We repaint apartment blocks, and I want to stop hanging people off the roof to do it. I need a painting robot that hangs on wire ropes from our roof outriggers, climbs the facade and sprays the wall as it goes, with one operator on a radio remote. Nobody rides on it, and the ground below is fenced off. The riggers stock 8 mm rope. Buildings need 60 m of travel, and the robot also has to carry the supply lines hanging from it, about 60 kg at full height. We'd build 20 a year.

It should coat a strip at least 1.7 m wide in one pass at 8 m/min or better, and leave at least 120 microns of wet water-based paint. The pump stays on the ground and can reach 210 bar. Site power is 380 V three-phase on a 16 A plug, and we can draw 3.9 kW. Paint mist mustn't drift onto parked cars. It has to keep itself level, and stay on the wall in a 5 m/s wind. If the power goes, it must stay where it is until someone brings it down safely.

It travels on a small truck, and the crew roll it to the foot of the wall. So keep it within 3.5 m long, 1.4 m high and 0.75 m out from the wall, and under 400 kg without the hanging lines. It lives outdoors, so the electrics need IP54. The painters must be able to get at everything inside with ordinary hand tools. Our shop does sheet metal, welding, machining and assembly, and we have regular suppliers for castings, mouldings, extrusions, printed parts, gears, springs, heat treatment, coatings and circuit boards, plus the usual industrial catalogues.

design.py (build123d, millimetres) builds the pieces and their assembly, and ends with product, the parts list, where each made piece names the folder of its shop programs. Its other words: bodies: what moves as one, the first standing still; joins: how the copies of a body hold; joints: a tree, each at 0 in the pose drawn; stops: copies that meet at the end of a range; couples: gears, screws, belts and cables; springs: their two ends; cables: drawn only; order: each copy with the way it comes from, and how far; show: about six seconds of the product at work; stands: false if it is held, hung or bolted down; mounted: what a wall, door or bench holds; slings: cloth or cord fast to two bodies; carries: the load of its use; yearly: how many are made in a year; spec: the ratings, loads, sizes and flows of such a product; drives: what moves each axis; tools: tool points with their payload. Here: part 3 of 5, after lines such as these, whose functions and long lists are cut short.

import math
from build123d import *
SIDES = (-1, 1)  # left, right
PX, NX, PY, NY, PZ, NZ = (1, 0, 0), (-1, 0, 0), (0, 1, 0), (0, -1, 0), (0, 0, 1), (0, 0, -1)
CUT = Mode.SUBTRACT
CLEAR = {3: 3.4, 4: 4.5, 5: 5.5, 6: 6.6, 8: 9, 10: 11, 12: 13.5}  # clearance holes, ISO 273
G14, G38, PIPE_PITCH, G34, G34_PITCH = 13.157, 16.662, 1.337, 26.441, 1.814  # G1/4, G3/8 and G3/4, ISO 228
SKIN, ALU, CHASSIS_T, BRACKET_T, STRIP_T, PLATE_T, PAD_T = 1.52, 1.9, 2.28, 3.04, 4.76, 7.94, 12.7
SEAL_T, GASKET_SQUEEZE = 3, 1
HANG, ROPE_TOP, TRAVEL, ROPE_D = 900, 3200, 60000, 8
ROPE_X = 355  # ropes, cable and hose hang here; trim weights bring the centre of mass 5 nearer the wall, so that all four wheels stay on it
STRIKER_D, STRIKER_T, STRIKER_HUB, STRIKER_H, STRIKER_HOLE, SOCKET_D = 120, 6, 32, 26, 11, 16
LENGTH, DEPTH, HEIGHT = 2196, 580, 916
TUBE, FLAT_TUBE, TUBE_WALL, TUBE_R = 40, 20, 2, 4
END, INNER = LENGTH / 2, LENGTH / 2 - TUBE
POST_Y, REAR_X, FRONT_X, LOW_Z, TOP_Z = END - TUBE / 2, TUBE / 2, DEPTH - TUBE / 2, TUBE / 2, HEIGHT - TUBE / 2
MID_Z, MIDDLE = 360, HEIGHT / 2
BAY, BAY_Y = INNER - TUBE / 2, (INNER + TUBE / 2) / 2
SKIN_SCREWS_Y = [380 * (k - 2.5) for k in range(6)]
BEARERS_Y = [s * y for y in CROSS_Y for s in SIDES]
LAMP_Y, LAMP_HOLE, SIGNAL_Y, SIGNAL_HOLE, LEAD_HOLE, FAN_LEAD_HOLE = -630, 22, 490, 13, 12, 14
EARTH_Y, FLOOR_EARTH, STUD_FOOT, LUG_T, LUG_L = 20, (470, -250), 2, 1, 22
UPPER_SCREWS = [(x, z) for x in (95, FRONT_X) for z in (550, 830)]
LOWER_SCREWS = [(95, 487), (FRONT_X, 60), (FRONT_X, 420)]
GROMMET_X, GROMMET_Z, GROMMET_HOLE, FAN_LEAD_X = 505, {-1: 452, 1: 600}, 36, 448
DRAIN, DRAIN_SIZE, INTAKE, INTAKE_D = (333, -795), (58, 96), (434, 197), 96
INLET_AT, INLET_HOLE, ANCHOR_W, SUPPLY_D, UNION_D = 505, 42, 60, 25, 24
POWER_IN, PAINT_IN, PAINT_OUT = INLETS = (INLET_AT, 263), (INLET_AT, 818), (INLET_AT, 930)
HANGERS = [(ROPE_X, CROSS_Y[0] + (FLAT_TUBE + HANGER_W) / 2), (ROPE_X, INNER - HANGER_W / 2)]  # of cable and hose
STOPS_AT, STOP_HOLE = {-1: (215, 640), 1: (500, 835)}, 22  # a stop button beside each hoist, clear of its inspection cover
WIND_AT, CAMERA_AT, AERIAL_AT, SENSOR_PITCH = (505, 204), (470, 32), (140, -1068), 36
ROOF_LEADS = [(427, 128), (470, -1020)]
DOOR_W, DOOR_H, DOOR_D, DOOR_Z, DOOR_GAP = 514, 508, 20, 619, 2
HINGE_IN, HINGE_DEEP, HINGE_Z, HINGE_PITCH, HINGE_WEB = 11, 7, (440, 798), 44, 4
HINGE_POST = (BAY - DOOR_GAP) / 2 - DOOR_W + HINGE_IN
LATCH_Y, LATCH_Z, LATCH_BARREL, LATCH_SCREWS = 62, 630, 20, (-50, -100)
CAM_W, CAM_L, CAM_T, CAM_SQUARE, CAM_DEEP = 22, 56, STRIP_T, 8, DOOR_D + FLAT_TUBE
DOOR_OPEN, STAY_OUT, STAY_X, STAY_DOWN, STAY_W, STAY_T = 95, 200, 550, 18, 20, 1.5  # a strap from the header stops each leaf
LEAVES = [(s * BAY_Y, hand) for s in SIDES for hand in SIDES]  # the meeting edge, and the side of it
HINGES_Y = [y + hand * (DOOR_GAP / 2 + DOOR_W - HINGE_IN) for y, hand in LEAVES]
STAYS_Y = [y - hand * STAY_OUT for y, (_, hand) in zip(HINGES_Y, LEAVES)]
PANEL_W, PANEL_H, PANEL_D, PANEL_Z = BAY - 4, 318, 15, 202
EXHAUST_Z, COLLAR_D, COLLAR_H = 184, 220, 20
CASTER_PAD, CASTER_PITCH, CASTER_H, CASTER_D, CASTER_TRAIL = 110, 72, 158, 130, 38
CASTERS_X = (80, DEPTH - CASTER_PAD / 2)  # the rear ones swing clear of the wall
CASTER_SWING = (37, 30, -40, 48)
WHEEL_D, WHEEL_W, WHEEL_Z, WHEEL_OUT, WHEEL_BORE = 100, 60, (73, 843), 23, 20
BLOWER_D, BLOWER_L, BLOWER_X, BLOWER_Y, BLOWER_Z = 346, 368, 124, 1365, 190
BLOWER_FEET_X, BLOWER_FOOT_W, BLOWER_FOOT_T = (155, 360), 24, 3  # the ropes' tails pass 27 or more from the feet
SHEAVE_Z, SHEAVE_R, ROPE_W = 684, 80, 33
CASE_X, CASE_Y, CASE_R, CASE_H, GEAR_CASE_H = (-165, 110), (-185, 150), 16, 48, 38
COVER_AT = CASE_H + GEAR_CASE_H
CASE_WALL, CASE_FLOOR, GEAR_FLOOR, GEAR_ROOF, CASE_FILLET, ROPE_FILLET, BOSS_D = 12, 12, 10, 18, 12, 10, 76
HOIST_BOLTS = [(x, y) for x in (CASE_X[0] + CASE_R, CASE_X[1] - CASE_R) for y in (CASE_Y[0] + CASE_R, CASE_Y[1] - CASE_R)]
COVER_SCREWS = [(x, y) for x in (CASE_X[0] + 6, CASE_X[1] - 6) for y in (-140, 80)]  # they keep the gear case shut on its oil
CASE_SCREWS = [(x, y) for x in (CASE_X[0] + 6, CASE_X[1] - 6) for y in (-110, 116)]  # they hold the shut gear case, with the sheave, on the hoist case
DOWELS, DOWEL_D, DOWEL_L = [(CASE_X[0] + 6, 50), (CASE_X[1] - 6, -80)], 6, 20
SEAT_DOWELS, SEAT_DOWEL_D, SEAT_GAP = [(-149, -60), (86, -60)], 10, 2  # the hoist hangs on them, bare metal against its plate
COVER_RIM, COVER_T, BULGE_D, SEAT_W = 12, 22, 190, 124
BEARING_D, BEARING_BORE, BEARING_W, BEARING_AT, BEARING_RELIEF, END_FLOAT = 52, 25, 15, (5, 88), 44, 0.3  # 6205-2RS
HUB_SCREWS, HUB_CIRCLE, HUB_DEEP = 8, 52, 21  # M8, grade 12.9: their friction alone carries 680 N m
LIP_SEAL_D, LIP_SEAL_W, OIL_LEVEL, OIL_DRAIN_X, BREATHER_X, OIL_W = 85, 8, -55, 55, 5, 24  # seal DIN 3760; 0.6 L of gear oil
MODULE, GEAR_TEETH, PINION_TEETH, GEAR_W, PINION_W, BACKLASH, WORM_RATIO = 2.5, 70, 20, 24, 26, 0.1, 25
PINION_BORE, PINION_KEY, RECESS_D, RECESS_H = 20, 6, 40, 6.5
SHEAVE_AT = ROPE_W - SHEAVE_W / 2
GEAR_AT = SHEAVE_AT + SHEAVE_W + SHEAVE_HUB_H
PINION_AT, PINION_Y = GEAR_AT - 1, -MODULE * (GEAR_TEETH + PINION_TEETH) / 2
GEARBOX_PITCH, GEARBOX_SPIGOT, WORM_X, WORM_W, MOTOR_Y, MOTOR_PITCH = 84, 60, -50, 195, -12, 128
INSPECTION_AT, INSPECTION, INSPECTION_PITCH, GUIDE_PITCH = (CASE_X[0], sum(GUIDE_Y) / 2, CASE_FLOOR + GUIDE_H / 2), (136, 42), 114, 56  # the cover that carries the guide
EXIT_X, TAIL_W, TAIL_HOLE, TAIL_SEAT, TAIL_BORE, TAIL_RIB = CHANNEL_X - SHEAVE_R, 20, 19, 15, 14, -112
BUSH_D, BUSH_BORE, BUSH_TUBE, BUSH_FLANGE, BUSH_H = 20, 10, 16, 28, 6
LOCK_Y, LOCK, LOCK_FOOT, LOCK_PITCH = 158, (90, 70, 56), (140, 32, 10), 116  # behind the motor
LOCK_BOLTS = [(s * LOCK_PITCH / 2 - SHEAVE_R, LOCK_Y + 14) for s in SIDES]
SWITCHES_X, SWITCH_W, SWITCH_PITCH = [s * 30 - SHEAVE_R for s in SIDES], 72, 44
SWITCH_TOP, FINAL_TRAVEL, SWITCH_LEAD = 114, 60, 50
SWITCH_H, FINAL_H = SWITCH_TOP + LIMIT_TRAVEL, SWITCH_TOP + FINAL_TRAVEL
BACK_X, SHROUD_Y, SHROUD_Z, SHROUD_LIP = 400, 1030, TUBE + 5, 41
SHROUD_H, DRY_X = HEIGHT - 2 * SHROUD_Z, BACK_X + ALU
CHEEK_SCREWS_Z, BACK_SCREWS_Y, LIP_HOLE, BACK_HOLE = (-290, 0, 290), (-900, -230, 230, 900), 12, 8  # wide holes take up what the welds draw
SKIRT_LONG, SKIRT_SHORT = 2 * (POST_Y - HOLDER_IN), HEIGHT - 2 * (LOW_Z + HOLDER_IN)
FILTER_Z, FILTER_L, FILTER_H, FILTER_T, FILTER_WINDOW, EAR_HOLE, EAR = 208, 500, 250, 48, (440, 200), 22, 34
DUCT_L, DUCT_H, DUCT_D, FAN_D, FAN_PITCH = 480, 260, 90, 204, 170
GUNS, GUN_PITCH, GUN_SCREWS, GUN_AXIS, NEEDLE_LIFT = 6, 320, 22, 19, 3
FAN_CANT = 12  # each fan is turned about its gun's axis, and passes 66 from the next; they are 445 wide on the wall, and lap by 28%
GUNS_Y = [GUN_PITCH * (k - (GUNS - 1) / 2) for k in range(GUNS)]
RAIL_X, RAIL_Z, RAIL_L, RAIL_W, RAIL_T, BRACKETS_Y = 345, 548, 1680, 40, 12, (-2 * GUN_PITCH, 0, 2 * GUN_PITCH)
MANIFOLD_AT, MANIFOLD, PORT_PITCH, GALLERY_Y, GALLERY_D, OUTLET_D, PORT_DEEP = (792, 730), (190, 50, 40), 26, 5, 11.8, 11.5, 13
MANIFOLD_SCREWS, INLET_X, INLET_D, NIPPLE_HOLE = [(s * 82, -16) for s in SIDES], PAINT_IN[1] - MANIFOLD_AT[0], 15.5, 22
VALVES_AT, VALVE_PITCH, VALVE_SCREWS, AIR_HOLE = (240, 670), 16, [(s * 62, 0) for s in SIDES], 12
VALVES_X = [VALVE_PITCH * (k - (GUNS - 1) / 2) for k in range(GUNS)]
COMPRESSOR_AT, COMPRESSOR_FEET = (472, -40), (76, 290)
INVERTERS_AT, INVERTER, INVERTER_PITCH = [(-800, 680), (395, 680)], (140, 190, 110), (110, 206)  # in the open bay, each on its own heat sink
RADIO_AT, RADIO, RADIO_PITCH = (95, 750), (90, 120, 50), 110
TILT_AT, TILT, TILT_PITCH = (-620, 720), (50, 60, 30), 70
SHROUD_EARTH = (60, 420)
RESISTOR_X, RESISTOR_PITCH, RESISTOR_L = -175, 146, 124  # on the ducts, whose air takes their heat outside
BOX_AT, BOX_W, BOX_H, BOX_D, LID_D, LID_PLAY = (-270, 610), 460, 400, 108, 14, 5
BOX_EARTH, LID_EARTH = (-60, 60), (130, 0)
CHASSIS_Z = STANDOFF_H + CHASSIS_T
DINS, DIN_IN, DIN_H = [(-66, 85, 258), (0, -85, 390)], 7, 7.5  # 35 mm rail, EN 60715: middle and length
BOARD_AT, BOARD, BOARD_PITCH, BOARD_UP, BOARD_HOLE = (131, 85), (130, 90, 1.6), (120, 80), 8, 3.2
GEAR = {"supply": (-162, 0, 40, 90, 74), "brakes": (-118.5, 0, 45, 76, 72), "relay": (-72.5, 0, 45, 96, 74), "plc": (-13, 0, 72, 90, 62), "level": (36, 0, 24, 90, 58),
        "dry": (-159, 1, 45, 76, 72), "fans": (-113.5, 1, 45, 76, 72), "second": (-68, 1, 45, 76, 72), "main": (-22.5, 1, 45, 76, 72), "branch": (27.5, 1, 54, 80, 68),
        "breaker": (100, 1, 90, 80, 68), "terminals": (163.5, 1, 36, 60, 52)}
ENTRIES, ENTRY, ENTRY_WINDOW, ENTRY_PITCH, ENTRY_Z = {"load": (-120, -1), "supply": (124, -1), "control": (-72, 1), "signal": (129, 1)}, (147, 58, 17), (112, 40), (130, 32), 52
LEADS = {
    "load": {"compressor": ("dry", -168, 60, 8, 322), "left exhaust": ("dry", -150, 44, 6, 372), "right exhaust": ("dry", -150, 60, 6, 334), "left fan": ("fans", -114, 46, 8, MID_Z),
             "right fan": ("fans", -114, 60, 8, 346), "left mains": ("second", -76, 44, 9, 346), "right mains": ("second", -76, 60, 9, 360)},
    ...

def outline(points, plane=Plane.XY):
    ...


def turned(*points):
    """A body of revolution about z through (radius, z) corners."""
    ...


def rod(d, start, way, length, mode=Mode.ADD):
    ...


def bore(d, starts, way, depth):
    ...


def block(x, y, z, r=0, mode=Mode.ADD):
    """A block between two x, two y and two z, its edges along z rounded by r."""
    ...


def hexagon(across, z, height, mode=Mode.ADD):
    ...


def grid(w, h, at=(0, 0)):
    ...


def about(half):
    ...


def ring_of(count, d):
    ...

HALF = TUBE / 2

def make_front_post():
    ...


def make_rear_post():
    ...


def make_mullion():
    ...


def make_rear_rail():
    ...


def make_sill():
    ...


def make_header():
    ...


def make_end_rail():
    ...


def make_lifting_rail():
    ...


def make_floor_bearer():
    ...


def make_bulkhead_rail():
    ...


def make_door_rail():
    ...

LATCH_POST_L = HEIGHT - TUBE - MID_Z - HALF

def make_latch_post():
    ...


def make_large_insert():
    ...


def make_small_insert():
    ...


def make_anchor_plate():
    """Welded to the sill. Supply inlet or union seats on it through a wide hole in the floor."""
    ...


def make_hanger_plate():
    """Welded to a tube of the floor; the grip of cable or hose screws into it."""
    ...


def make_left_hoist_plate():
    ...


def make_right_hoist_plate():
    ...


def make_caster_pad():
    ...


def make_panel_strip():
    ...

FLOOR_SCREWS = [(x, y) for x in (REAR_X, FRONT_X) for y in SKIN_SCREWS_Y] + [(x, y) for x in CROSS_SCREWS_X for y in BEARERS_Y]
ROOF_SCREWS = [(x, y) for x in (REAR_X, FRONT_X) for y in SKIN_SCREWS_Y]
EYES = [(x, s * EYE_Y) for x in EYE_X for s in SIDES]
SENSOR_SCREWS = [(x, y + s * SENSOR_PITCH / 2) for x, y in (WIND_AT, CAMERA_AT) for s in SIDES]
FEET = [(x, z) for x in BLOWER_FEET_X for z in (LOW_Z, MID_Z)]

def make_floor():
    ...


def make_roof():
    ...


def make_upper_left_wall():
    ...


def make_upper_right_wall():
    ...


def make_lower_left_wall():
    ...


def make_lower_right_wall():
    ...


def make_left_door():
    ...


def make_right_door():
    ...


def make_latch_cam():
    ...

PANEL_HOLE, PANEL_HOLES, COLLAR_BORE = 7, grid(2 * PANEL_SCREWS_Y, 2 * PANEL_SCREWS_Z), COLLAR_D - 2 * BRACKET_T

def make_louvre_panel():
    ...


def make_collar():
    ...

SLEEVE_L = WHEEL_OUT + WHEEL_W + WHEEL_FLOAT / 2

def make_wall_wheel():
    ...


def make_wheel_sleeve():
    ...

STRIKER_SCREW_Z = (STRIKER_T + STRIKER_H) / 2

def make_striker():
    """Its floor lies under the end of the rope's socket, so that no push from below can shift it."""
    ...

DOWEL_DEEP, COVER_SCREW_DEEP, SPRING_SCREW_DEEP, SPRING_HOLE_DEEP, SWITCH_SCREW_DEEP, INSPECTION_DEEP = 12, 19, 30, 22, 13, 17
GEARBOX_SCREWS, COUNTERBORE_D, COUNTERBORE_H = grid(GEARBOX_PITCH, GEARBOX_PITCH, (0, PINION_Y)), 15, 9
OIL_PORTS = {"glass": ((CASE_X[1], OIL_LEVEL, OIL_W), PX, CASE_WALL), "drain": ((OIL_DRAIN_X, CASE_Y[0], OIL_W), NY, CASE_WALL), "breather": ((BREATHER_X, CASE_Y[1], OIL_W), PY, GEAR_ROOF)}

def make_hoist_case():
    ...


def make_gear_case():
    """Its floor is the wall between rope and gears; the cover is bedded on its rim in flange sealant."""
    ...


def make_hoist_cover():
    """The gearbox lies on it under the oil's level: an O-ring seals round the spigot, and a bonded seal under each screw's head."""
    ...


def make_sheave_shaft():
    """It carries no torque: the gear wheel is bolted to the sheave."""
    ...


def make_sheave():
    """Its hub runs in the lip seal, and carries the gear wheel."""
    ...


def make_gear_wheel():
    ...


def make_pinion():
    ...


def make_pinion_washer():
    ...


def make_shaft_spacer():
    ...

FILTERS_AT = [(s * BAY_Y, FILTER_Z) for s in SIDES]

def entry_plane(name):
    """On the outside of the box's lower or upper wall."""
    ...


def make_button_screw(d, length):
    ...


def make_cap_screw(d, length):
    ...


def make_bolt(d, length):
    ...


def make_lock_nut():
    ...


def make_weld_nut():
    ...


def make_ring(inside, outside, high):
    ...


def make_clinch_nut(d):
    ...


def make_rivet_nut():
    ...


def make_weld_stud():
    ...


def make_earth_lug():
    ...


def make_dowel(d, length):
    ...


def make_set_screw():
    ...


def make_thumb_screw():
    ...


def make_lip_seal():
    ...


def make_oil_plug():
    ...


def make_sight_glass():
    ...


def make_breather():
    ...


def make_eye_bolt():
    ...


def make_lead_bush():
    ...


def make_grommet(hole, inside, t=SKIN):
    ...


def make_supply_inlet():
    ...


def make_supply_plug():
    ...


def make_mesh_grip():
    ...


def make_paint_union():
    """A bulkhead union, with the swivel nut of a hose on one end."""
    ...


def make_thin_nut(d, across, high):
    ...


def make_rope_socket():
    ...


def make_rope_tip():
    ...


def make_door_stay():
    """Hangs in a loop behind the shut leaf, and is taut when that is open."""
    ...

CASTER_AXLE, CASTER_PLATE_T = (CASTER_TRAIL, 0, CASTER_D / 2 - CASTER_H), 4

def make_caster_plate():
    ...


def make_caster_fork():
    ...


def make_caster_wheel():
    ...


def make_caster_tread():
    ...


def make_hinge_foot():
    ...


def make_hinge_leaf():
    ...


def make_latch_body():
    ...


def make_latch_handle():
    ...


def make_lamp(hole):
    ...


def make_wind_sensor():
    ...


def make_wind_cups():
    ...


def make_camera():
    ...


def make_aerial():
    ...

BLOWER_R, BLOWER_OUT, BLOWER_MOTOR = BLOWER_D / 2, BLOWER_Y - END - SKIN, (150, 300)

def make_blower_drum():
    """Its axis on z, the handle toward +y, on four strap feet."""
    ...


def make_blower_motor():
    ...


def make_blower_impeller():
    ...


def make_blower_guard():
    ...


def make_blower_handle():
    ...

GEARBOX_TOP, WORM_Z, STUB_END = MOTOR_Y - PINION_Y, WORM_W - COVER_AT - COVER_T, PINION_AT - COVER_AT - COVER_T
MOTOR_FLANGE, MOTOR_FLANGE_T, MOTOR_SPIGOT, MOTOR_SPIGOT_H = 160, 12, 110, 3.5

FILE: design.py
def make_gearbox():
    """About its output shaft, on its mounting face."""
    with BuildPart() as box:
        block((-96, 78), (-68, GEARBOX_TOP - 12), (0, 124), 5)
        for k in range(11):
            block((-94, 76), (-64 + 14 * k, -58 + 14 * k), (124, 132))
        block((WORM_X - MOTOR_FLANGE / 2, WORM_X + MOTOR_FLANGE / 2), (GEARBOX_TOP - 13, GEARBOX_TOP), (WORM_Z - MOTOR_FLANGE / 2, WORM_Z + MOTOR_FLANGE / 2), 1)
        rod(GEARBOX_SPIGOT - 0.04, (0, 0, 0), NZ, 8)
        rod(20, (50, 40, 124), PZ, 12)  # oil plugs
        rod(16, (78, -40, 60), PX, 4)
        for x, y in [(x, y) for x in (-84, -30, 66) for y in (-58, 74)]:
            rod(12, (x, y, 124), PZ, 10)  # the lid's screws
        rod(MOTOR_SPIGOT, (WORM_X, GEARBOX_TOP, WORM_Z), NY, MOTOR_SPIGOT_H + 0.5, CUT)
        block((-88, 70), (-60, GEARBOX_TOP - 28), (18, 114), 5, CUT)
        rod(25.2, (0, 0, -8), PZ, 128, CUT)
        rod(28.2, (WORM_X, GEARBOX_TOP, WORM_Z), NY, 30, CUT)
        rod(32.2, (WORM_X, GEARBOX_TOP - 9.9, WORM_Z), NY, 20, CUT)
        rod(15.2, (WORM_X, -65, WORM_Z), PY, 6, CUT)
        bore(8, [(*at, 0) for at in grid(GEARBOX_PITCH, GEARBOX_PITCH)], PZ, 16)
        bore(10, [(x, GEARBOX_TOP, z) for x, z in grid(MOTOR_PITCH, MOTOR_PITCH, (WORM_X, WORM_Z))], NY, 16)
    return box.part


def make_worm_wheel():
    shoulder = STUB_END + PINION_W
    with BuildPart() as wheel:
        turned((0, STUB_END + 0.5), (PINION_BORE / 2 - 0.01, STUB_END + 0.5), (PINION_BORE / 2 - 0.01, shoulder), (12.5, shoulder), (12.5, 18.1), (18, 18.1), (18, WORM_Z - 14), (35.5, WORM_Z - 14), (35.5, WORM_Z + 14),
               (18, WORM_Z + 14), (18, 113.9), (12.5, 113.9), (12.5, 119), (0, 119))
        block((8, PINION_BORE / 2 + 2.5), about(PINION_KEY / 2 - 0.01), (STUB_END + 2, shoulder - 2))
        rod(6, (0, 0, STUB_END), PZ, 18, CUT)
    return wheel.part


def make_worm():
    """About the motor's axis, from the flange down."""
    with BuildPart() as worm:
        turned((9.5, -4.5), (14, -4.5), (14, -10), (16, -10), (16, -50), (14, -52), (14, -GEARBOX_TOP - 59.9), (7.5, -GEARBOX_TOP - 59.9), (7.5, -GEARBOX_TOP - 64), (0, -GEARBOX_TOP - 64), (0, -42), (9.5, -42))
        block((0, 12.3), about(3), (-42, 0), mode=CUT)
    return worm.part


MOTOR_L, MOTOR_R, TERMINAL_X, TERMINAL_Z = 190, 70, 122, 68
GLAND_X, GLANDS_Y, GLAND_L, RELEASE_Z, WINDER_HOLE = 96, (-28, 14), 18, 230, 30
BRAKE_GLAND, BRAKE_GLAND_R, BRAKE_GLAND_Z = 225, 78, MOTOR_L - 18  # the brake's lead enters under the cowl's rim, so many degrees round from the terminal box


def make_hoist_motor():
    """Frame size 80, on the gearbox maker's square flange: a spigot centres it, and four M10 hold it."""
    with BuildPart() as motor:
        block(about(MOTOR_FLANGE / 2), about(MOTOR_FLANGE / 2), (0, MOTOR_FLANGE_T), 14)
        turned((0, 0), (MOTOR_R, 0), (MOTOR_R, 28), (MOTOR_R - 8, 32), (MOTOR_R - 8, MOTOR_L - 14), (MOTOR_R, MOTOR_L - 12), (MOTOR_R, MOTOR_L), (0, MOTOR_L))
        with Locations((0, 0, MOTOR_L / 2 + 6)), PolarLocations(MOTOR_R - 5, 24):
            Box(10, 4, MOTOR_L - 36)
        rod(MOTOR_SPIGOT - 0.03, (0, 0, 0), NZ, MOTOR_SPIGOT_H)
        for x, y in ring_of(4, 2 * MOTOR_R + 4)[1:]:  # tie rods between the end shields
            rod(6, (x, y, 28), PZ, MOTOR_L - 42)
            for z in (MOTOR_FLANGE_T, MOTOR_L - 20):
                rod(13, (x, y, z), PZ, 16)
        block((MOTOR_R - 14, TERMINAL_X - 12), about(50), (TERMINAL_Z, MOTOR_L - 5), 6)
        block((TERMINAL_X - 12, TERMINAL_X), about(52), (TERMINAL_Z - 2, MOTOR_L - 3), 2)  # the terminal box's lid, and its screws
        for y, z in grid(84, 100, (0, (TERMINAL_Z + MOTOR_L - 5) / 2)):
            rod(8, (TERMINAL_X, y, z), PX, 2.5)
        for y in GLANDS_Y:
            rod(24, (GLAND_X, y, TERMINAL_Z), NZ, GLAND_L)
        rod(12, Vector(MOTOR_R - 10, 0, BRAKE_GLAND_Z + 6).rotate(Axis.Z, BRAKE_GLAND), Vector(PX).rotate(Axis.Z, BRAKE_GLAND), BRAKE_GLAND_R - MOTOR_R + 10)
        revolve(outline([(0, -MOTOR_SPIGOT_H), (10.1, -MOTOR_SPIGOT_H), (10.1, 22), (54, 22), (54, 50), (36.3, 50), (36.3, 150), (54, 150), (54, 174), (10.1, 174), (10.1, MOTOR_L), (0, MOTOR_L)], Plane.XZ), Axis.Z, mode=CUT)
        bore(CLEAR[10] + 1, [(*at, 0) for at in grid(MOTOR_PITCH, MOTOR_PITCH)], PZ, MOTOR_FLANGE_T)
    return motor.part


def make_hoist_rotor():
    """Shaft with its key, squirrel cage, brake disc, cooling fan, and a square for winding by hand."""
    with BuildPart() as rotor:
        turned((0, -40), (9.49, -40), (9.49, 0), (10, 0), (10, 22.1), (14, 22.1), (14, 50), (36, 50), (36, 150), (14, 150), (14, 173.9), (10, 173.9), (10, 198), (48, 198), (48, 206), (10, 206),
               (10, 252), (62, 252), (62, 255), (10, 255), (10, 290), (6, 290), (6, 331), (0, 331))
        block(about(4), about(4), (331, 344))
        block((8, 12), about(2.99), (-36, -5))
        with Locations((0, 0, 264)), PolarLocations(42, 8):
            Box(40, 2.5, 20)
    return rotor.part


def make_hoist_brake():
    """With the power off, its lever frees it, and its centrifugal shoes hold the descent to 12 m/min."""
    with BuildPart() as brake:
        turned((12, MOTOR_L), (62, MOTOR_L), (62, 244), (12, 244), (12, 206.2), (50, 206.2), (50, 197.8), (12, 197.8))
        rod(8, (60, 0, RELEASE_Z), PX, 40)
        rod(16, (96, 0, RELEASE_Z), PX, 26)
    return brake.part


def make_hoist_encoder():
    with BuildPart() as encoder:
        turned((6.1, 294), (29, 294), (29, 330), (6.1, 330))
    return encoder.part


def make_motor_cowl():
    with BuildPart() as cowl:
        turned((MOTOR_R, MOTOR_L - 2), (76, MOTOR_L - 2), (76, 326), (72, 328), (72, 336), (80, 336), (80, 346), (74, 350), (0, 350), (0, 348), (70, 346), (70, 332), (0, 332), (0, 330), (70, 330), (74.5, 324), (74.5, MOTOR_L + 2), (MOTOR_R, MOTOR_L + 2))
        rod(WINDER_HOLE, (0, 0, 328), PZ, 24, CUT)
        block((60, 80), about(6), (RELEASE_Z - 6, RELEASE_Z + 16), mode=CUT)
        for x, y in ring_of(4, 150)[1:]:
            rod(8, (x, y, MOTOR_L + 10), (x, y, 0), 3.5)  # its screws
    return cowl.part


def make_cowl_cap():
    with BuildPart() as cap:
        turned((0, 351), (WINDER_HOLE / 2 + 3, 351), (WINDER_HOLE / 2 + 3, 350), (WINDER_HOLE / 2, 350), (WINDER_HOLE / 2, 346), (0, 346))
    return cap.part


def make_rope_lock():
    """The loaded rope runs through it above the hoist. It has its own bolts, so that it holds whatever fails below it.
    Its load switch is set to 2.7 kN: 125% of the 220 kg on the right rope, and about half of what the hoist can pull."""
    (w, h, d), (foot_w, foot_h, foot_t) = LOCK, LOCK_FOOT
    with BuildPart() as lock:
        block(about(foot_w / 2), (0, foot_h), (0, foot_t), 6)
        block(about(w / 2), (0, h), (3, d), 6)
        rod(16, (0, h / 2, d), PZ, 12)  # the knob that trips and resets it
        rod(BUSH_BORE, (0, 0, ROPE_W), PY, h, CUT)
        bore(CLEAR[10], [(x + SHEAVE_R, y - LOCK_Y, 0) for x, y in LOCK_BOLTS], PZ, foot_t)
    return lock.part


SWITCH_BODY = 28


def rod_switch(height):
    with BuildPart() as switch:
        block(about(SWITCH_PITCH / 2 + 7), about(12), (0, 3), 3)
        block(about(SWITCH_BODY / 2), about(SWITCH_BODY / 2), (0, 66), 3)
        rod(18, (0, 0, 0), PZ, SWITCH_TOP)  # the plunger's guide
        rod(8, (0, 0, 0), PZ, height)
        bore(CLEAR[5], [(s * SWITCH_PITCH / 2, 0, 0) for s in SIDES], PZ, 3)
    return switch.part


def make_limit_switch():
    return rod_switch(SWITCH_H)


def make_final_switch():
    return rod_switch(FINAL_H)


GUN_PAINT, GUN_AIR, TIP_THREAD = (-5, 0, 64), (38, 0, 50), 22.2


def make_spray_gun():
    with BuildPart() as gun:
        block(about(20), about(18), (0, 2 * GUN_AXIS), 2)
        rod(34, (20, 0, GUN_AXIS), PX, 32)
        rod(TIP_THREAD, (-20, 0, GUN_AXIS), NX, 14)  # 7/8-14 for the guard
        rod(16, GUN_PAINT, NZ, 28)
        rod(11, GUN_AIR, NZ, 16)
        rod(4.1, (-32, 0, GUN_AXIS), PX, 60, CUT)
        rod(1.5, (-34, 0, GUN_AXIS), PX, 3, CUT)
        rod(9, (-28, 0, GUN_AXIS), PX, 26, CUT)
        rod(5, GUN_PAINT, NZ, GUN_PAINT[2] - GUN_AXIS, CUT)
        rod(28.1, (27, 0, GUN_AXIS), PX, 9 + NEEDLE_LIFT, CUT)
        bore(5, [(0, s * GUN_SCREWS / 2, 0) for s in SIDES], PZ, 12)
    return gun.part


def make_gun_needle():
    with BuildPart() as needle:
        rod(4, (-32, 0, GUN_AXIS), PX, 62)
        rod(28, (28, 0, GUN_AXIS), PX, 8)
    return needle.part


def make_tip_guard():
    with BuildPart() as guard:
        rod(30, (-22, 0, GUN_AXIS), NX, 28)
        for s in SIDES:
            extrude(outline([(-46, s * 8), (-46, s * 14), (-72, s * 32), (-72, s * 27)], Plane.XY.offset(GUN_AXIS)), 11, both=True)
        rod(11, (-43, 0, GUN_AXIS), PZ, 26)
        block((-55, -31), about(3), (GUN_AXIS + 22, GUN_AXIS + 36))  # reversible tip
        rod(TIP_THREAD, (-22, 0, GUN_AXIS), NX, 12, CUT)
        rod(1.5, (-34, 0, GUN_AXIS), NX, 17, CUT)
    return guard.part


def make_filter():
    with BuildPart() as cassette:
        block(about(FILTER_L / 2), about(FILTER_H / 2), (0, FILTER_T))
        with Locations((0, 0, FILTER_T)), GridLocations(38, 0, 12, 1):
            Box(30, FILTER_H - 40, 16, mode=CUT)
    return cassette.part


NIPPLE_L, STRAINER_L, REGULATOR_L, DUMP_L, SENSOR_L, STUD_L = 34, 140, 62, 80, 72, 11


def fitting(thread, across, way):
    """A pipe thread toward -z under a hexagon."""
    rod(thread, (0, 0, 0), NZ, STUD_L)
    hexagon(across, 0, 8)
    rod(way, (0, 0, -STUD_L), PZ, STUD_L + 6, CUT)


def make_hose_nipple():
    with BuildPart() as nipple:
        fitting(G14, 17, 6)
        rod(15, (0, 0, 8), PZ, NIPPLE_L - 8)
        rod(6, (0, 0, 0), PZ, NIPPLE_L, CUT)
    return nipple.part


def make_strainer():
    with BuildPart() as strainer:
        fitting(G38, 22, 9)
        turned((0, 8), (14, 8), (17, 14), (17, STRAINER_L - 40), (10, STRAINER_L - 32), (10, STRAINER_L), (0, STRAINER_L))
        rod(9, (0, 0, 0), PZ, STRAINER_L, CUT)
    return strainer.part


def make_paint_regulator():
    """Holds 70 bar at the guns, whatever the height and however many are open. Its spring cap faces the doors."""
    middle = (8 + REGULATOR_L) / 2
    with BuildPart() as regulator:
        fitting(G38, 22, 9)
        block(about(22), about(18), (8, REGULATOR_L), 3)
        rod(38, (0, 18, middle), PY, 60)
        rod(10, (0, 78, middle), PY, 16)
        rod(9, (0, 0, 0), PZ, REGULATOR_L, CUT)
        rod(G38, (0, 0, REGULATOR_L), NZ, PORT_DEEP, CUT)
    return regulator.part


def make_dump_valve():
    with BuildPart() as valve:
        fitting(G14, 17, 6)
        block(about(13), about(13), (8, 52), 2)
        rod(15, (0, 0, 52), PZ, DUMP_L - 52)
        rod(10, (0, 0, 30), PX, 22)
        block((19, 23), (-7, 60), (23, 37))
    return valve.part


def make_pressure_sensor():
    with BuildPart() as sensor:
        fitting(G14, 22, 4)
        turned((0, 8), (11, 8), (11, 55), (6, 58), (6, SENSOR_L), (0, SENSOR_L))
    return sensor.part


VALVES_T, VALVES_H = 40, 50


def make_pilot_valves():
    with BuildPart() as valves:
        block(about(VALVE_SCREWS[1][0] + 8), about(VALVES_H / 2), (0, VALVES_T), 3)
        for x in VALVES_X:
            block((x - 7, x + 7), (-22, 22), (VALVES_T, VALVES_T + 26), 1)
            rod(10, (x, 0, 0), NZ, 12)
        bore(CLEAR[6], [(*at, 0) for at in VALVE_SCREWS], PZ, VALVES_T)
    return valves.part


COMPRESSOR_OUT, COMPRESSOR_IN = (0, 100, 190), (0, -110, 150)


def make_compressor():
    with BuildPart() as compressor:
        for x, y in grid(*COMPRESSOR_FEET):
            rod(24, (x, y, 0), PZ, 20)
        block(about(52), about(160), (20, 24), 6)
        rod(96, (0, -150, 70), PY, 190)
        block(about(34), (-40, 36), (70, 170), 8)
        for z in range(126, 170, 10):
            block(about(42), (-46, 42), (z, z + 3), 8)
        block(about(26), (-136, -84), (100, COMPRESSOR_IN[2]), 4)
        with Locations(COMPRESSOR_OUT[:2]):
            with Locations((0, 0, 22)):
                Cylinder(48, 150, align=(Align.CENTER, Align.CENTER, Align.MIN))
        rod(22, COMPRESSOR_OUT, NZ, 20)
        bore(5, [(*at, 0) for at in grid(*COMPRESSOR_FEET)], PZ, 11)
    return compressor.part


POWER_PLUGS, POWER_PLUG_Z, POWER_PLUG_L, SIGNAL_PLUGS, SIGNAL_PLUG_Z, SIGNAL_PLUG_L = 24, 80, 28, 32, 80, 24


def make_inverter():
    """Mains, resistor, brake and motor plug in below; bus, safety lead and the supply for its brake relay above."""
    w, h, d = INVERTER
    with BuildPart() as inverter:
        block(about(w / 2), about(INVERTER_PITCH[1] / 2 + 9), (0, 4), 4)
        block(about(w / 2), about(h / 2), (0, d), 6)
        with Locations((0, 0, 26)), GridLocations(10, 0, 13, 1):
            Box(6, h, 40, mode=CUT)
        for k in range(4):
            rod(20, ((k - 1.5) * POWER_PLUGS, -h / 2, POWER_PLUG_Z), NY, POWER_PLUG_L)
        for k in (-1, 0, 1):
            rod(15, (k * SIGNAL_PLUGS, h / 2, SIGNAL_PLUG_Z), PY, SIGNAL_PLUG_L)
        block(about(30), (10, 60), (d, d + 2), 2)
        bore(CLEAR[6], [(*at, 0) for at in grid(*INVERTER_PITCH)], PZ, 4)
    return inverter.part


RADIO_PLUGS, RADIO_PLUG_L = 22, 16


def make_radio_receiver():
    """Plugs for the PLC, the safety relay, the aerial and the camera."""
    w, h, d = RADIO
    with BuildPart() as radio:
        block(about(RADIO_PITCH / 2 + 9), about(10), (0, 4), 4)
        block(about(w / 2), about(h / 2), (0, d), 6)
        for k in range(4):
            rod(14, ((k - 1.5) * RADIO_PLUGS, h / 2, d / 2), PY, RADIO_PLUG_L)
        bore(CLEAR[6], [(s * RADIO_PITCH / 2, 0, 0) for s in SIDES], PZ, 4)
    return radio.part


def make_tilt_switch():
    w, h, d = TILT
    with BuildPart() as switch:
        block(about(TILT_PITCH / 2 + 9), about(10), (0, 4), 4)
        block(about(w / 2), about(h / 2), (0, d), 6)
        rod(15, (0, h / 2, d / 2), PY, SIGNAL_PLUG_L)
        bore(CLEAR[6], [(s * TILT_PITCH / 2, 0, 0) for s in SIDES], PZ, 4)
    return switch.part


def make_entry(name):
    """Its halves are screwed shut on slit grommets, which seal and grip each lead; the leads keep their plugs."""
    (w, h, t), plane = ENTRY, entry_plane(name)
    with BuildPart() as frame:
        block(about(w / 2), about(h / 2), (0, t), 4)
        bore(CLEAR[5], [(*at, 0) for at in grid(*ENTRY_PITCH)], PZ, t)
        for _, x, z, d, _ in LEADS[name].values():
            rod(d, plane.to_local_coords(Vector(x, plane.origin.Y, z)), PZ, t, CUT)
    return frame.part


def make_braking_resistor():
    with BuildPart() as resistor:
        block(about(30), about(RESISTOR_PITCH / 2 + 9.5), (0, 3), 2)
        extrude(outline([(-30, 0), (30, 0), (24, 30), (-24, 30)], Plane.XZ), RESISTOR_L / 2, both=True)
        bore(CLEAR[6], [(0, s * RESISTOR_PITCH / 2, 0) for s in SIDES], PZ, 3)
    return resistor.part


def make_din_rail(length):
    half = [(12.5, 1), (12.5, DIN_H), (17.5, DIN_H), (17.5, DIN_H - 1), (13.5, DIN_H - 1), (13.5, 0)]
    with BuildPart() as rail:
        extrude(outline(half + [(-y, z) for y, z in reversed(half)], Plane.YZ), length / 2, both=True)
        bore(CLEAR[4], [(s * (length / 2 - DIN_IN), 0, 0) for s in SIDES], PZ, 1)
    return rail.part


def make_module(kind):
    """Switchgear that clips over both lips of the rail."""
    w, h, d = GEAR[kind][2:]
    with BuildPart() as module:
        block(about(w / 2), about(h / 2), (0, 0.72 * d))
        block(about(w / 2), about(22), (0, d))
        for s in SIDES:
            extrude(outline([(s * 17.5, 0), (s * 17.5, -1), (s * 17, -1), (s * 17.5, -3), (s * 20, -3), (s * 20, 0)], Plane.YZ), w / 2 - 2, both=True)
    return module.part


def make_corner_seal():
    """Fills the gap between two walls of the box; its origin is their inner corner."""
    gap = 1.5 * SKIN
    with BuildPart() as bead:
        block((-SKIN, gap), (-SKIN, gap), (0, BOX_D))
        block((0, gap), (0, gap), (SKIN, BOX_D), mode=CUT)
    return bead.part


def make_stop_button():
    with BuildPart() as button:
        turned((0, -SKIN - 38), (10, -SKIN - 38), (10, -SKIN - 8), (STOP_HOLE / 2, -SKIN - 8), (STOP_HOLE / 2, 0), (15, 0), (15, 12), (9, 12), (9, 20), (20, 20), (20, 27), (12, 32), (0, 32))
    return button.part


# ---------------------------------------------------------------- places
def at(x, y, z, way=PZ, along=None):
    """A place on the hanging cabinet; the piece's z goes to way, its x to along."""
    return Location(Plane((x, y, z + HANG), x_dir=along or (PY if way[0] else PX), z_dir=way))


def on(place, x=0, y=0, z=0, way=PZ, along=None):
    return place * Location(Plane((x, y, z), x_dir=along or (PY if way[0] else PX), z_dir=way))


def outward(side):
    return (0, side, 0)


def end_sheet(side, y, t):
    """For sheets drawn in the cabinet's x and z, whose inner face lies at y."""
    return at(0, side * y + t * (side > 0), 0, NY)


WALL_Y, ROOF_Z = END + SKIN, HEIGHT + SKIN
HOISTS = [at(ROPE_X - s * SHEAVE_R, s * END, SHEAVE_Z, outward(s), (-s, 0, 0)) for s in SIDES]
GEAR_CASES = [on(h, z=CASE_H) for h in HOISTS]
INSPECTIONS = [on(h, *INSPECTION_AT, NX) for h in HOISTS]
GEARBOXES = [on(h, 0, PINION_Y, COVER_AT + COVER_T) for h in HOISTS]
MOTORS = [on(h, WORM_X, MOTOR_Y, WORM_W, PY) for h in HOISTS]
BUTTONS = [at(x, s * WALL_Y, z, outward(s)) for s, (x, z) in STOPS_AT.items()]
ROPE_ENDS = [at(ROPE_X, s * (END + ROPE_W), ROPE_TOP) for s in SIDES]
ROPE_TIPS = [Location((ROPE_X - s * (SHEAVE_R + EXIT_X), s * (END + TAIL_W), 0)) for s in SIDES]
TOWARD = [Vector(*inlet) - Vector(*hanger) for inlet, hanger in zip(INLETS, HANGERS)]
GRIPS = [at(*hanger, 0, NZ, way) for hanger, way in zip(HANGERS, TOWARD)]
SUPPLY = at(*POWER_IN, 0, NZ, -TOWARD[0])
BLOWERS = [at(BLOWER_X, s * BLOWER_Y, BLOWER_Z, PX, (0, 0, -s)) for s in SIDES]

FANS = [at(DRY_X + DUCT_D, y, EXHAUST_Z, PX) for y, _ in FILTERS_AT]
RESISTORS = [on(f, RESISTOR_X) for f in FANS]
PANELS = [at(DEPTH - SKIN, s * BAY_Y, PANEL_Z, PX) for s in SIDES]
CASTERS = [at(x, s * (END - CASTER_PAD / 2), -PAD_T) for x in CASTERS_X for s in SIDES]
FORKS = [c * Rot(0, 0, swing) for c, swing in zip(CASTERS, CASTER_SWING)]
CASTER_WHEELS = [on(f, *CASTER_AXLE, PY) for f in FORKS]
AXLES = [at(REAR_X, s * WALL_Y, z, outward(s)) for s in SIDES for z in WHEEL_Z]
HINGES = [at(DEPTH - HINGE_DEEP, y, z, (0, 0, -hand)) for y, (_, hand) in zip(HINGES_Y, LEAVES) for z in HINGE_Z]
STAYS = [at(STAY_X, y, HEIGHT - TUBE) for y in STAYS_Y]
STAY_STUDS = [at(DEPTH - SKIN, y, HEIGHT - TUBE - STAY_DOWN, NX) for y in STAYS_Y]
LATCHES = [at(DEPTH, y + hand * LATCH_Y, LATCH_Z, PX) for y, hand in LEAVES]
OUTLET = at(*DRAIN, SHROUD_Z + ALU)
CHEEKS = [at(0, s * (SHROUD_Y - ALU), MIDDLE, outward(s)) for s in SIDES]
LONG_HOLDERS = [at(-ALU, 0, MIDDLE + s * (SKIRT_SHORT / 2), NX, (0, -s, 0)) for s in SIDES]
SHORT_HOLDERS = [at(-ALU, s * SKIRT_LONG / 2, MIDDLE, NX, (0, 0, s)) for s in SIDES]
GUN_PLACES = [at(RAIL_X, y, RAIL_Z + RAIL_T) for y in GUNS_Y]
GUARDS = [gun * Pos(0, 0, GUN_AXIS) * Rot(FAN_CANT, 0, 0) * Pos(0, 0, -GUN_AXIS) for gun in GUN_PLACES]  # each is clamped at this angle by its nut
MANIFOLD_PLACE, VALVES_PLACE, RADIO_PLACE, TILT_PLACE, BOX, *INVERTERS = [at(DRY_X, *spot, PX) for spot in (MANIFOLD_AT, VALVES_AT, RADIO_AT, TILT_AT, BOX_AT, *INVERTERS_AT)]
FRAMES = {name: BOX * Location(entry_plane(name)) for name in ENTRIES}
FRAME_SEATS = [on(frame, x, y) for frame in FRAMES.values() for x, y in grid(*ENTRY_PITCH)]
REGULATOR = on(MANIFOLD_PLACE, INLET_X, -MANIFOLD[1] / 2, MANIFOLD[2] / 2, NY)
STRAINER = on(REGULATOR, z=REGULATOR_L)
PRESSURE, DUMP = [on(MANIFOLD_PLACE, s * MANIFOLD[0] / 2, GALLERY_Y, MANIFOLD[2] / 2, (s, 0, 0), PZ) for s in SIDES]
COMPRESSOR = at(*COMPRESSOR_AT, 0)
BOX_CORNERS = [BOX * Pos(*corner) * Rot(0, 0, turn) for corner, turn in zip(grid(BOX_W - 2 * SKIN, BOX_H - 2 * SKIN), (0, -90, 90, 180))]
LID_Z = BOX_D - GASKET_SQUEEZE + SEAL_T + SKIN
MODULES = {kind: on(BOX, x, DINS[row][1], CHASSIS_Z + DIN_H) for kind, (x, row, *size) in GEAR.items()}
CONTACTORS = ("main", "second", "brakes", "fans", "dry")
BOARD_Z = CHASSIS_Z - CHASSIS_T + BOARD_UP
WIND = at(*WIND_AT, ROOF_Z)
EARTHS = {"Bulkhead rail-1": at(DRY_X + FLAT_TUBE, EARTH_Y, MID_Z, PX, NY), "Floor-1": at(*FLOOR_EARTH, 0),
          "Control box-1": on(BOX, BOX_W / 2 - SKIN, *BOX_EARTH, NX, NY), "Box lid-1": on(BOX, *LID_EARTH, LID_Z - SKIN, NZ)}
LUGS = EARTHS | {"Shroud back-1": at(DRY_X, *SHROUD_EARTH, PX, NY)}  # the shroud's stud is of aluminium
HINGE_SEATS = [on(h, FRONT_X - DEPTH + HINGE_DEEP, -HINGE_POST, s * HINGE_PITCH / 2, PY) for h in HINGES for s in SIDES]
# Rivet nuts by the side that they go in from: each one's place and tube
RIVET_NUTS = {
    NZ: [(at(x, y, 0, NZ), {REAR_X: "Rear rail-1", FRONT_X: "Sill-1"}.get(x) or f"Floor bearer-{1 + BEARERS_Y.index(y)}") for x, y in FLOOR_SCREWS] + [(on(stay, way=NZ), "Header-1") for stay in STAYS],
    PZ: [(at(x, y, HEIGHT), "Header-1" if x == FRONT_X else "Rear rail-2") for x, y in ROOF_SCREWS],
    **{outward(s): [(at(x, s * END, z, outward(s)), f"Front post-{k + 1}") for x, z in UPPER_SCREWS + LOWER_SCREWS if x == FRONT_X] for k, s in enumerate(SIDES)},
    NX: [(at(0, y, z, NX), f"Rear rail-{k + 1}") for k, z in enumerate((LOW_Z, TOP_Z)) for y in SKIN_SCREWS_Y] + [(at(DRY_X, y, MID_Z, NX), "Bulkhead rail-1") for y in BACK_SCREWS_Y]
    + [(at(0, s * POST_Y, MIDDLE + z, NX), f"Rear post-{k + 1}") for k, s in enumerate(SIDES) for z in CHEEK_SCREWS_Z],
    PX: [(seat, ("Front post-1", "Mullion-1", "Mullion-1", "Front post-2")[k // 4]) for k, seat in enumerate(HINGE_SEATS)],
}

if __name__ == "__main__":
    m3x6, m4x8, m5x10, m5x12, m5x25, m6x10, m6x12, m6x16 = [make_button_screw(*size) for size in ((3, 6), (4, 8), (5, 10), (5, 12), (5, 25), (6, 10), (6, 12), (6, 16))]
    cap5x20, cap6x20, cap6x25, cap6x30, cap6x35, cap6x50, cap6x65 = [make_cap_screw(*size) for size in ((5, 20), (6, 20), (6, 25), (6, 30), (6, 35), (6, 50), (6, 65))]
    cap8x25, cap8x30, cap10x25, cap10x30, cap10x120 = [make_cap_screw(*size) for size in ((8, 25), (8, 30), (10, 25), (10, 30), (10, 120))]
    bolt8x20, bolt10x16, bolt12x110 = make_bolt(8, 20), make_bolt(10, 16), make_bolt(12, 110)
    nut6, clinch, thumb, stud = make_lock_nut(), make_clinch_nut(6), make_thumb_screw(), make_weld_stud()
    washer5, washer6, washer10, washer12 = [make_ring(*size) for size in ((5.3, 15, 1.2), (6.4, 12, 1.6), (10.5, 20, 2), (13, 24, 2.5))]

    def copies(piece, places):
        return [place * piece for place in places]

    def each(places, *spot):
        return [on(place, *spot) for place in places]

    def in_port(name):
        mouth, way, _ = OIL_PORTS[name]
        return each(GEAR_CASES, *mouth, way)

    assembly = Compound(children=[
        *copies(make_rope_socket(), ROPE_ENDS),  # Rope socket
        *copies(make_striker(), each(ROPE_ENDS, 0, 0, -STRIKER_T)),  # Striker
        *copies(make_set_screw(), each(ROPE_ENDS, SOCKET_D / 2 + 8, 0, STRIKER_SCREW_Z - STRIKER_T, PX)),  # Striker screw
        *copies(make_rope_tip(), ROPE_TIPS),  # Rope tip
        # frame
        at(FRONT_X, 0, LOW_Z) * make_sill(),  # Sill-1
        at(FRONT_X, 0, TOP_Z) * make_header(),  # Header-1
        *copies(make_rear_rail(), [at(REAR_X, 0, LOW_Z), at(REAR_X, 0, TOP_Z, NZ)]),  # Rear rail
        *copies(make_front_post(), [at(FRONT_X, s * POST_Y, MIDDLE, PZ, (-s, 0, 0)) for s in SIDES]),  # Front post
        *copies(make_rear_post(), [at(REAR_X, s * POST_Y, MIDDLE) for s in SIDES]),  # Rear post
        at(FRONT_X, 0, MIDDLE) * make_mullion(),  # Mullion-1
        *copies(make_end_rail(), [at(DEPTH / 2, s * POST_Y, z) for s in SIDES for z in (LOW_Z, MID_Z)]),  # End rail
        *copies(make_lifting_rail(), [at(DEPTH / 2, s * POST_Y, TOP_Z, PZ, (-s, 0, 0)) for s in SIDES]),  # Lifting rail
        *copies(make_floor_bearer(), [at(DEPTH / 2, y, LOW_Z) for y in BEARERS_Y]),  # Floor bearer
        at(DRY_X + FLAT_TUBE / 2, 0, MID_Z) * make_bulkhead_rail(),  # Bulkhead rail-1
        *copies(make_door_rail(), [at(DEPTH - DOOR_D - FLAT_TUBE / 2, s * BAY_Y, MID_Z) for s in SIDES]),  # Door rail
        *copies(make_latch_post(), [at(DEPTH - DOOR_D - FLAT_TUBE / 2, s * BAY_Y, MID_Z + HALF + LATCH_POST_L / 2) for s in SIDES]),  # Latch post
        end_sheet(-1, END - PLATE_T, PLATE_T) * make_left_hoist_plate(),  # Left hoist plate-1
        end_sheet(1, END - PLATE_T, PLATE_T) * make_right_hoist_plate(),  # Right hoist plate-1
        *copies(make_weld_nut(), [on(h, x, y, -PLATE_T, NZ) for h in HOISTS for x, y in HOIST_BOLTS + LOCK_BOLTS]),  # Hoist nut
        *copies(make_anchor_plate(), [at(*spot, 0) for spot in INLETS]),  # Anchor plate
        *copies(make_hanger_plate(), [at(*spot, 0) for spot in HANGERS]),  # Hanger plate
        *copies(make_caster_pad(), CASTERS),  # Caster pad
        *copies(make_panel_strip(), [on(p, s * BAY / 2, 0, -PLATE_T, PZ, (-s, 0, 0)) for p in PANELS for s in SIDES]),  # Panel strip
        *copies(make_large_insert(), [at(x, y, HEIGHT) for x, y in EYES] + each(AXLES, 0, 0, -SKIN)),  # Large insert
        *copies(make_small_insert(), [at(x, s * END, z, outward(s)) for s in SIDES for x, z in FEET]),  # Small insert
        *copies(make_rivet_nut(), [place for nuts in RIVET_NUTS.values() for place, _ in nuts]),  # Rivet nut
        *copies(stud, EARTHS.values()),  # Earth stud
        LUGS["Shroud back-1"] * stud,  # Shroud earth stud-1
        *copies(make_earth_lug(), each(LUGS.values(), 0, 0, STUD_FOOT)),  # Earth lug
        *copies(make_ring(6.4, 11, 0.7), each(LUGS.values(), 0, 0, STUD_FOOT + LUG_T)),  # Earth lock washer
        *copies(nut6, each(LUGS.values(), 0, 0, STUD_FOOT + LUG_T + 0.7)),  # Earth nut
        # skins
        at(0, 0, -SKIN) * make_floor(),  # Floor-1
        *copies(m5x12, [at(x, y, -SKIN, NZ) for x, y in FLOOR_SCREWS]),  # Floor screw
        at(0, 0, HEIGHT) * make_roof(),  # Roof-1
        *copies(m5x12, [at(x, y, ROOF_Z) for x, y in ROOF_SCREWS]),  # Roof screw
        *copies(make_eye_bolt(), [at(x, y, ROOF_Z) for x, y in EYES]),  # Eye bolt
        end_sheet(-1, END, SKIN) * make_upper_left_wall(),  # Upper left wall-1
        end_sheet(1, END, SKIN) * make_upper_right_wall(),  # Upper right wall-1
        end_sheet(-1, END, SKIN) * make_lower_left_wall(),  # Lower left wall-1
        end_sheet(1, END, SKIN) * make_lower_right_wall(),  # Lower right wall-1
        *copies(m5x12, [at(x, s * WALL_Y, z, outward(s)) for s in SIDES for x, z in UPPER_SCREWS + LOWER_SCREWS]),  # Wall screw
        *copies(make_grommet(GROMMET_HOLE, 28), [at(GROMMET_X, s * END, GROMMET_Z[s], outward(s)) for s in SIDES]),  # Wall grommet
        *copies(make_grommet(LEAD_HOLE, 4.2), [at(x, y, HEIGHT) for x, y in ROOF_LEADS]),  # Roof grommet
        *copies(make_grommet(LEAD_HOLE, 6, TUBE_WALL), [at(DEPTH - TUBE + TUBE_WALL, y, TOP_Z, NX) for y in (LAMP_Y, SIGNAL_Y)]),  # Header grommet
        at(FAN_LEAD_X, -WALL_Y, MID_Z, NY) * make_lead_bush(),  # Lead bush-1
        *copies(make_stop_button(), BUTTONS),  # Stop button
        *copies(make_thin_nut(STOP_HOLE, 27, 5), each(BUTTONS, 0, 0, -SKIN, NZ)),  # Button nut
        SUPPLY * make_supply_inlet(),  # Supply inlet-1
        SUPPLY * make_supply_plug(),  # Supply plug-1
        at(*POWER_IN, PLATE_T) * make_thin_nut(SUPPLY_D, 30, 5),  # Inlet nut-1
        *copies(make_paint_union(), [at(*spot, 0, NZ) for spot in (PAINT_IN, PAINT_OUT)]),  # Paint union
        *copies(make_thin_nut(UNION_D, 32, 7), [at(*spot, PLATE_T) for spot in (PAINT_IN, PAINT_OUT)]),  # Union nut
        *copies(make_mesh_grip(), GRIPS),  # Mesh grip
        # doors and panels
        *copies(make_left_door(), [at(DEPTH, s * BAY_Y - (DOOR_GAP + DOOR_W) / 2, DOOR_Z, NX, NY) for s in SIDES]),  # Left door
        *copies(make_right_door(), [at(DEPTH, s * BAY_Y + (DOOR_GAP + DOOR_W) / 2, DOOR_Z, NX, NY) for s in SIDES]),  # Right door
        *copies(make_hinge_foot(), HINGES),  # Hinge foot
        *copies(make_hinge_leaf(), HINGES),  # Hinge leaf
        *copies(m5x12, each(HINGE_SEATS, 0, 0, 3)),  # Hinge screw
        *copies(make_latch_body(), LATCHES),  # Latch body
        *copies(make_latch_handle(), LATCHES),  # Latch handle
        *copies(m4x8, [on(latch, 0, y, -SKIN, NZ) for latch in LATCHES for y in LATCH_SCREWS]),  # Latch screw
        *copies(make_latch_cam(), [on(latch, 0, 0, -CAM_DEEP, NZ, (-hand, 0, 0)) for latch, (y, hand) in zip(LATCHES, LEAVES)]),  # Latch cam
        *copies(washer5, each(LATCHES, 0, 0, -CAM_DEEP - CAM_T, NZ)),  # Cam washer
        *copies(m5x10, each(LATCHES, 0, 0, -CAM_DEEP - CAM_T - 1.2, NZ)),  # Cam screw
        *copies(make_door_stay(), STAYS),  # Door stay
        *copies(washer5, each(STAYS, 0, 0, -STAY_T, NZ)),  # Stay washer
        *copies(m5x12, each(STAYS, 0, 0, -STAY_T - 1.2, NZ)),  # Stay screw
        *copies(stud, STAY_STUDS),  # Stay stud
        *copies(washer6, each(STAY_STUDS, 0, 0, STUD_FOOT + STAY_T)),  # Stud washer
        *copies(nut6, each(STAY_STUDS, 0, 0, STUD_FOOT + STAY_T + 1.6)),  # Stay nut
        *copies(make_louvre_panel(), PANELS),  # Louvre panel
        *copies(make_collar(), each(PANELS, 0, EXHAUST_Z - PANEL_Z, SKIN)),  # Collar
        *copies(thumb, [on(p, x, y, SKIN) for p in PANELS for x, y in PANEL_HOLES]),  # Panel screw
        at(DEPTH, LAMP_Y, TOP_Z, PX) * make_lamp(LAMP_HOLE),  # Pilot lamp-1
        at(DEPTH, SIGNAL_Y, TOP_Z, PX) * make_lamp(SIGNAL_HOLE),  # Signal lamp-1
        # on the roof
        WIND * make_wind_sensor(),  # Wind sensor-1
        WIND * make_wind_cups(),  # Wind cups-1
        at(*CAMERA_AT, ROOF_Z) * make_camera(),  # Camera-1
        *copies(m5x10, [at(x, y, HEIGHT, NZ) for x, y in SENSOR_SCREWS]),  # Sensor screw
        at(*AERIAL_AT, ROOF_Z) * make_aerial(),  # Aerial-1
        # wheels
        *copies(make_caster_plate(), CASTERS),  # Caster plate
        *copies(make_caster_fork(), FORKS),  # Caster fork
        *copies(make_caster_wheel(), CASTER_WHEELS),  # Caster wheel
        *copies(make_caster_tread(), CASTER_WHEELS),  # Caster tread
        *copies(bolt10x16, [on(c, x, y, -CASTER_PLATE_T, NZ) for c in CASTERS for x, y in grid(CASTER_PITCH, CASTER_PITCH)]),  # Caster bolt
        *copies(make_wheel_sleeve(), AXLES),  # Wheel sleeve
        *copies(make_wall_wheel(), each(AXLES, 0, 0, WHEEL_OUT)),  # Wall wheel
        *copies(washer12, each(AXLES, 0, 0, SLEEVE_L)),  # Wheel washer
        *copies(bolt12x110, each(AXLES, 0, 0, SLEEVE_L + 2.5)),  # Wheel bolt
        # end fans
        *copies(make_blower_drum(), BLOWERS),  # Blower drum
        *copies(make_blower_motor(), BLOWERS),  # Blower motor
        *copies(make_blower_impeller(), each(BLOWERS, 0, 0, BLOWER_MOTOR[0] - 45)),  # Blower impeller
        *copies(make_blower_guard(), [on(b, 0, 0, z) for b in BLOWERS for z in (6, BLOWER_L - 8)]),  # Blower guard
        *copies(make_blower_handle(), BLOWERS),  # Blower handle
        *copies(bolt8x20, [at(x, s * (WALL_Y + BLOWER_FOOT_T), z, outward(s)) for s in SIDES for x, z in FEET]),  # Blower bolt
        # hoists
        *copies(make_hoist_case(), HOISTS),  # Hoist case
        *copies(make_dowel(SEAT_DOWEL_D, DOWEL_L), [on(h, x, y, CASE_FLOOR - DOWEL_L) for h in HOISTS for x, y in SEAT_DOWELS]),  # Seat dowel
        *copies(make_gear_case(), GEAR_CASES),  # Gear case
        *copies(make_lip_seal(), each(GEAR_CASES, 0, 0, GEAR_FLOOR - LIP_SEAL_W)),  # Lip seal
        *copies(make_oil_plug(), in_port("drain")),  # Oil plug
        *copies(make_sight_glass(), in_port("glass")),  # Sight glass
        *copies(make_breather(), in_port("breather")),  # Breather
        *copies(make_hoist_cover(), each(HOISTS, 0, 0, COVER_AT)),  # Hoist cover
        *copies(make_dowel(DOWEL_D, DOWEL_L), [on(h, x, y, COVER_AT - DOWEL_DEEP) for h in HOISTS for x, y in DOWELS]),  # Cover dowel
        *copies(cap6x25, [on(h, x, y, COVER_AT + COVER_RIM) for h in HOISTS for x, y in COVER_SCREWS]),  # Cover screw
        *copies(cap6x65, [on(h, x, y, COVER_AT + COVER_RIM) for h in HOISTS for x, y in CASE_SCREWS]),  # Case screw
        *copies(washer10, [on(h, x, y, COVER_AT + COVER_RIM) for h in HOISTS for x, y in HOIST_BOLTS]),  # Hoist washer
        *copies(cap10x120, [on(h, x, y, COVER_AT + COVER_RIM + 2) for h in HOISTS for x, y in HOIST_BOLTS]),  # Hoist bolt
        *copies(make_ring(BEARING_BORE, 33.6, BEARING_W), [on(h, 0, 0, z) for h in HOISTS for z in BEARING_AT]),  # Sheave bearing inner
        *copies(make_ring(34.2, BEARING_D, BEARING_W), [on(h, 0, 0, z) for h in HOISTS for z in BEARING_AT]),  # Sheave bearing outer
        *copies(make_sheave_shaft(), HOISTS),  # Sheave shaft
        *copies(make_sheave(), each(HOISTS, 0, 0, SHEAVE_AT)),  # Sheave
        *copies(make_gear_wheel(), each(HOISTS, 0, 0, GEAR_AT)),  # Gear wheel
        *copies(cap8x30, [on(h, x, y, GEAR_AT + GEAR_W - COUNTERBORE_H) for h in HOISTS for x, y in ring_of(HUB_SCREWS, HUB_CIRCLE)]),  # Hub screw
        *copies(make_shaft_spacer(), each(HOISTS, 0, 0, GEAR_AT + GEAR_W)),  # Shaft spacer
        *copies(make_pinion(), each(HOISTS, 0, PINION_Y, PINION_AT)),  # Pinion
        *copies(make_pinion_washer(), each(HOISTS, 0, PINION_Y, PINION_AT, NZ)),  # Pinion washer
        *copies(m6x16, each(HOISTS, 0, PINION_Y, PINION_AT - BRACKET_T, NZ)),  # Pinion screw
        *copies(make_gearbox(), GEARBOXES),  # Gearbox
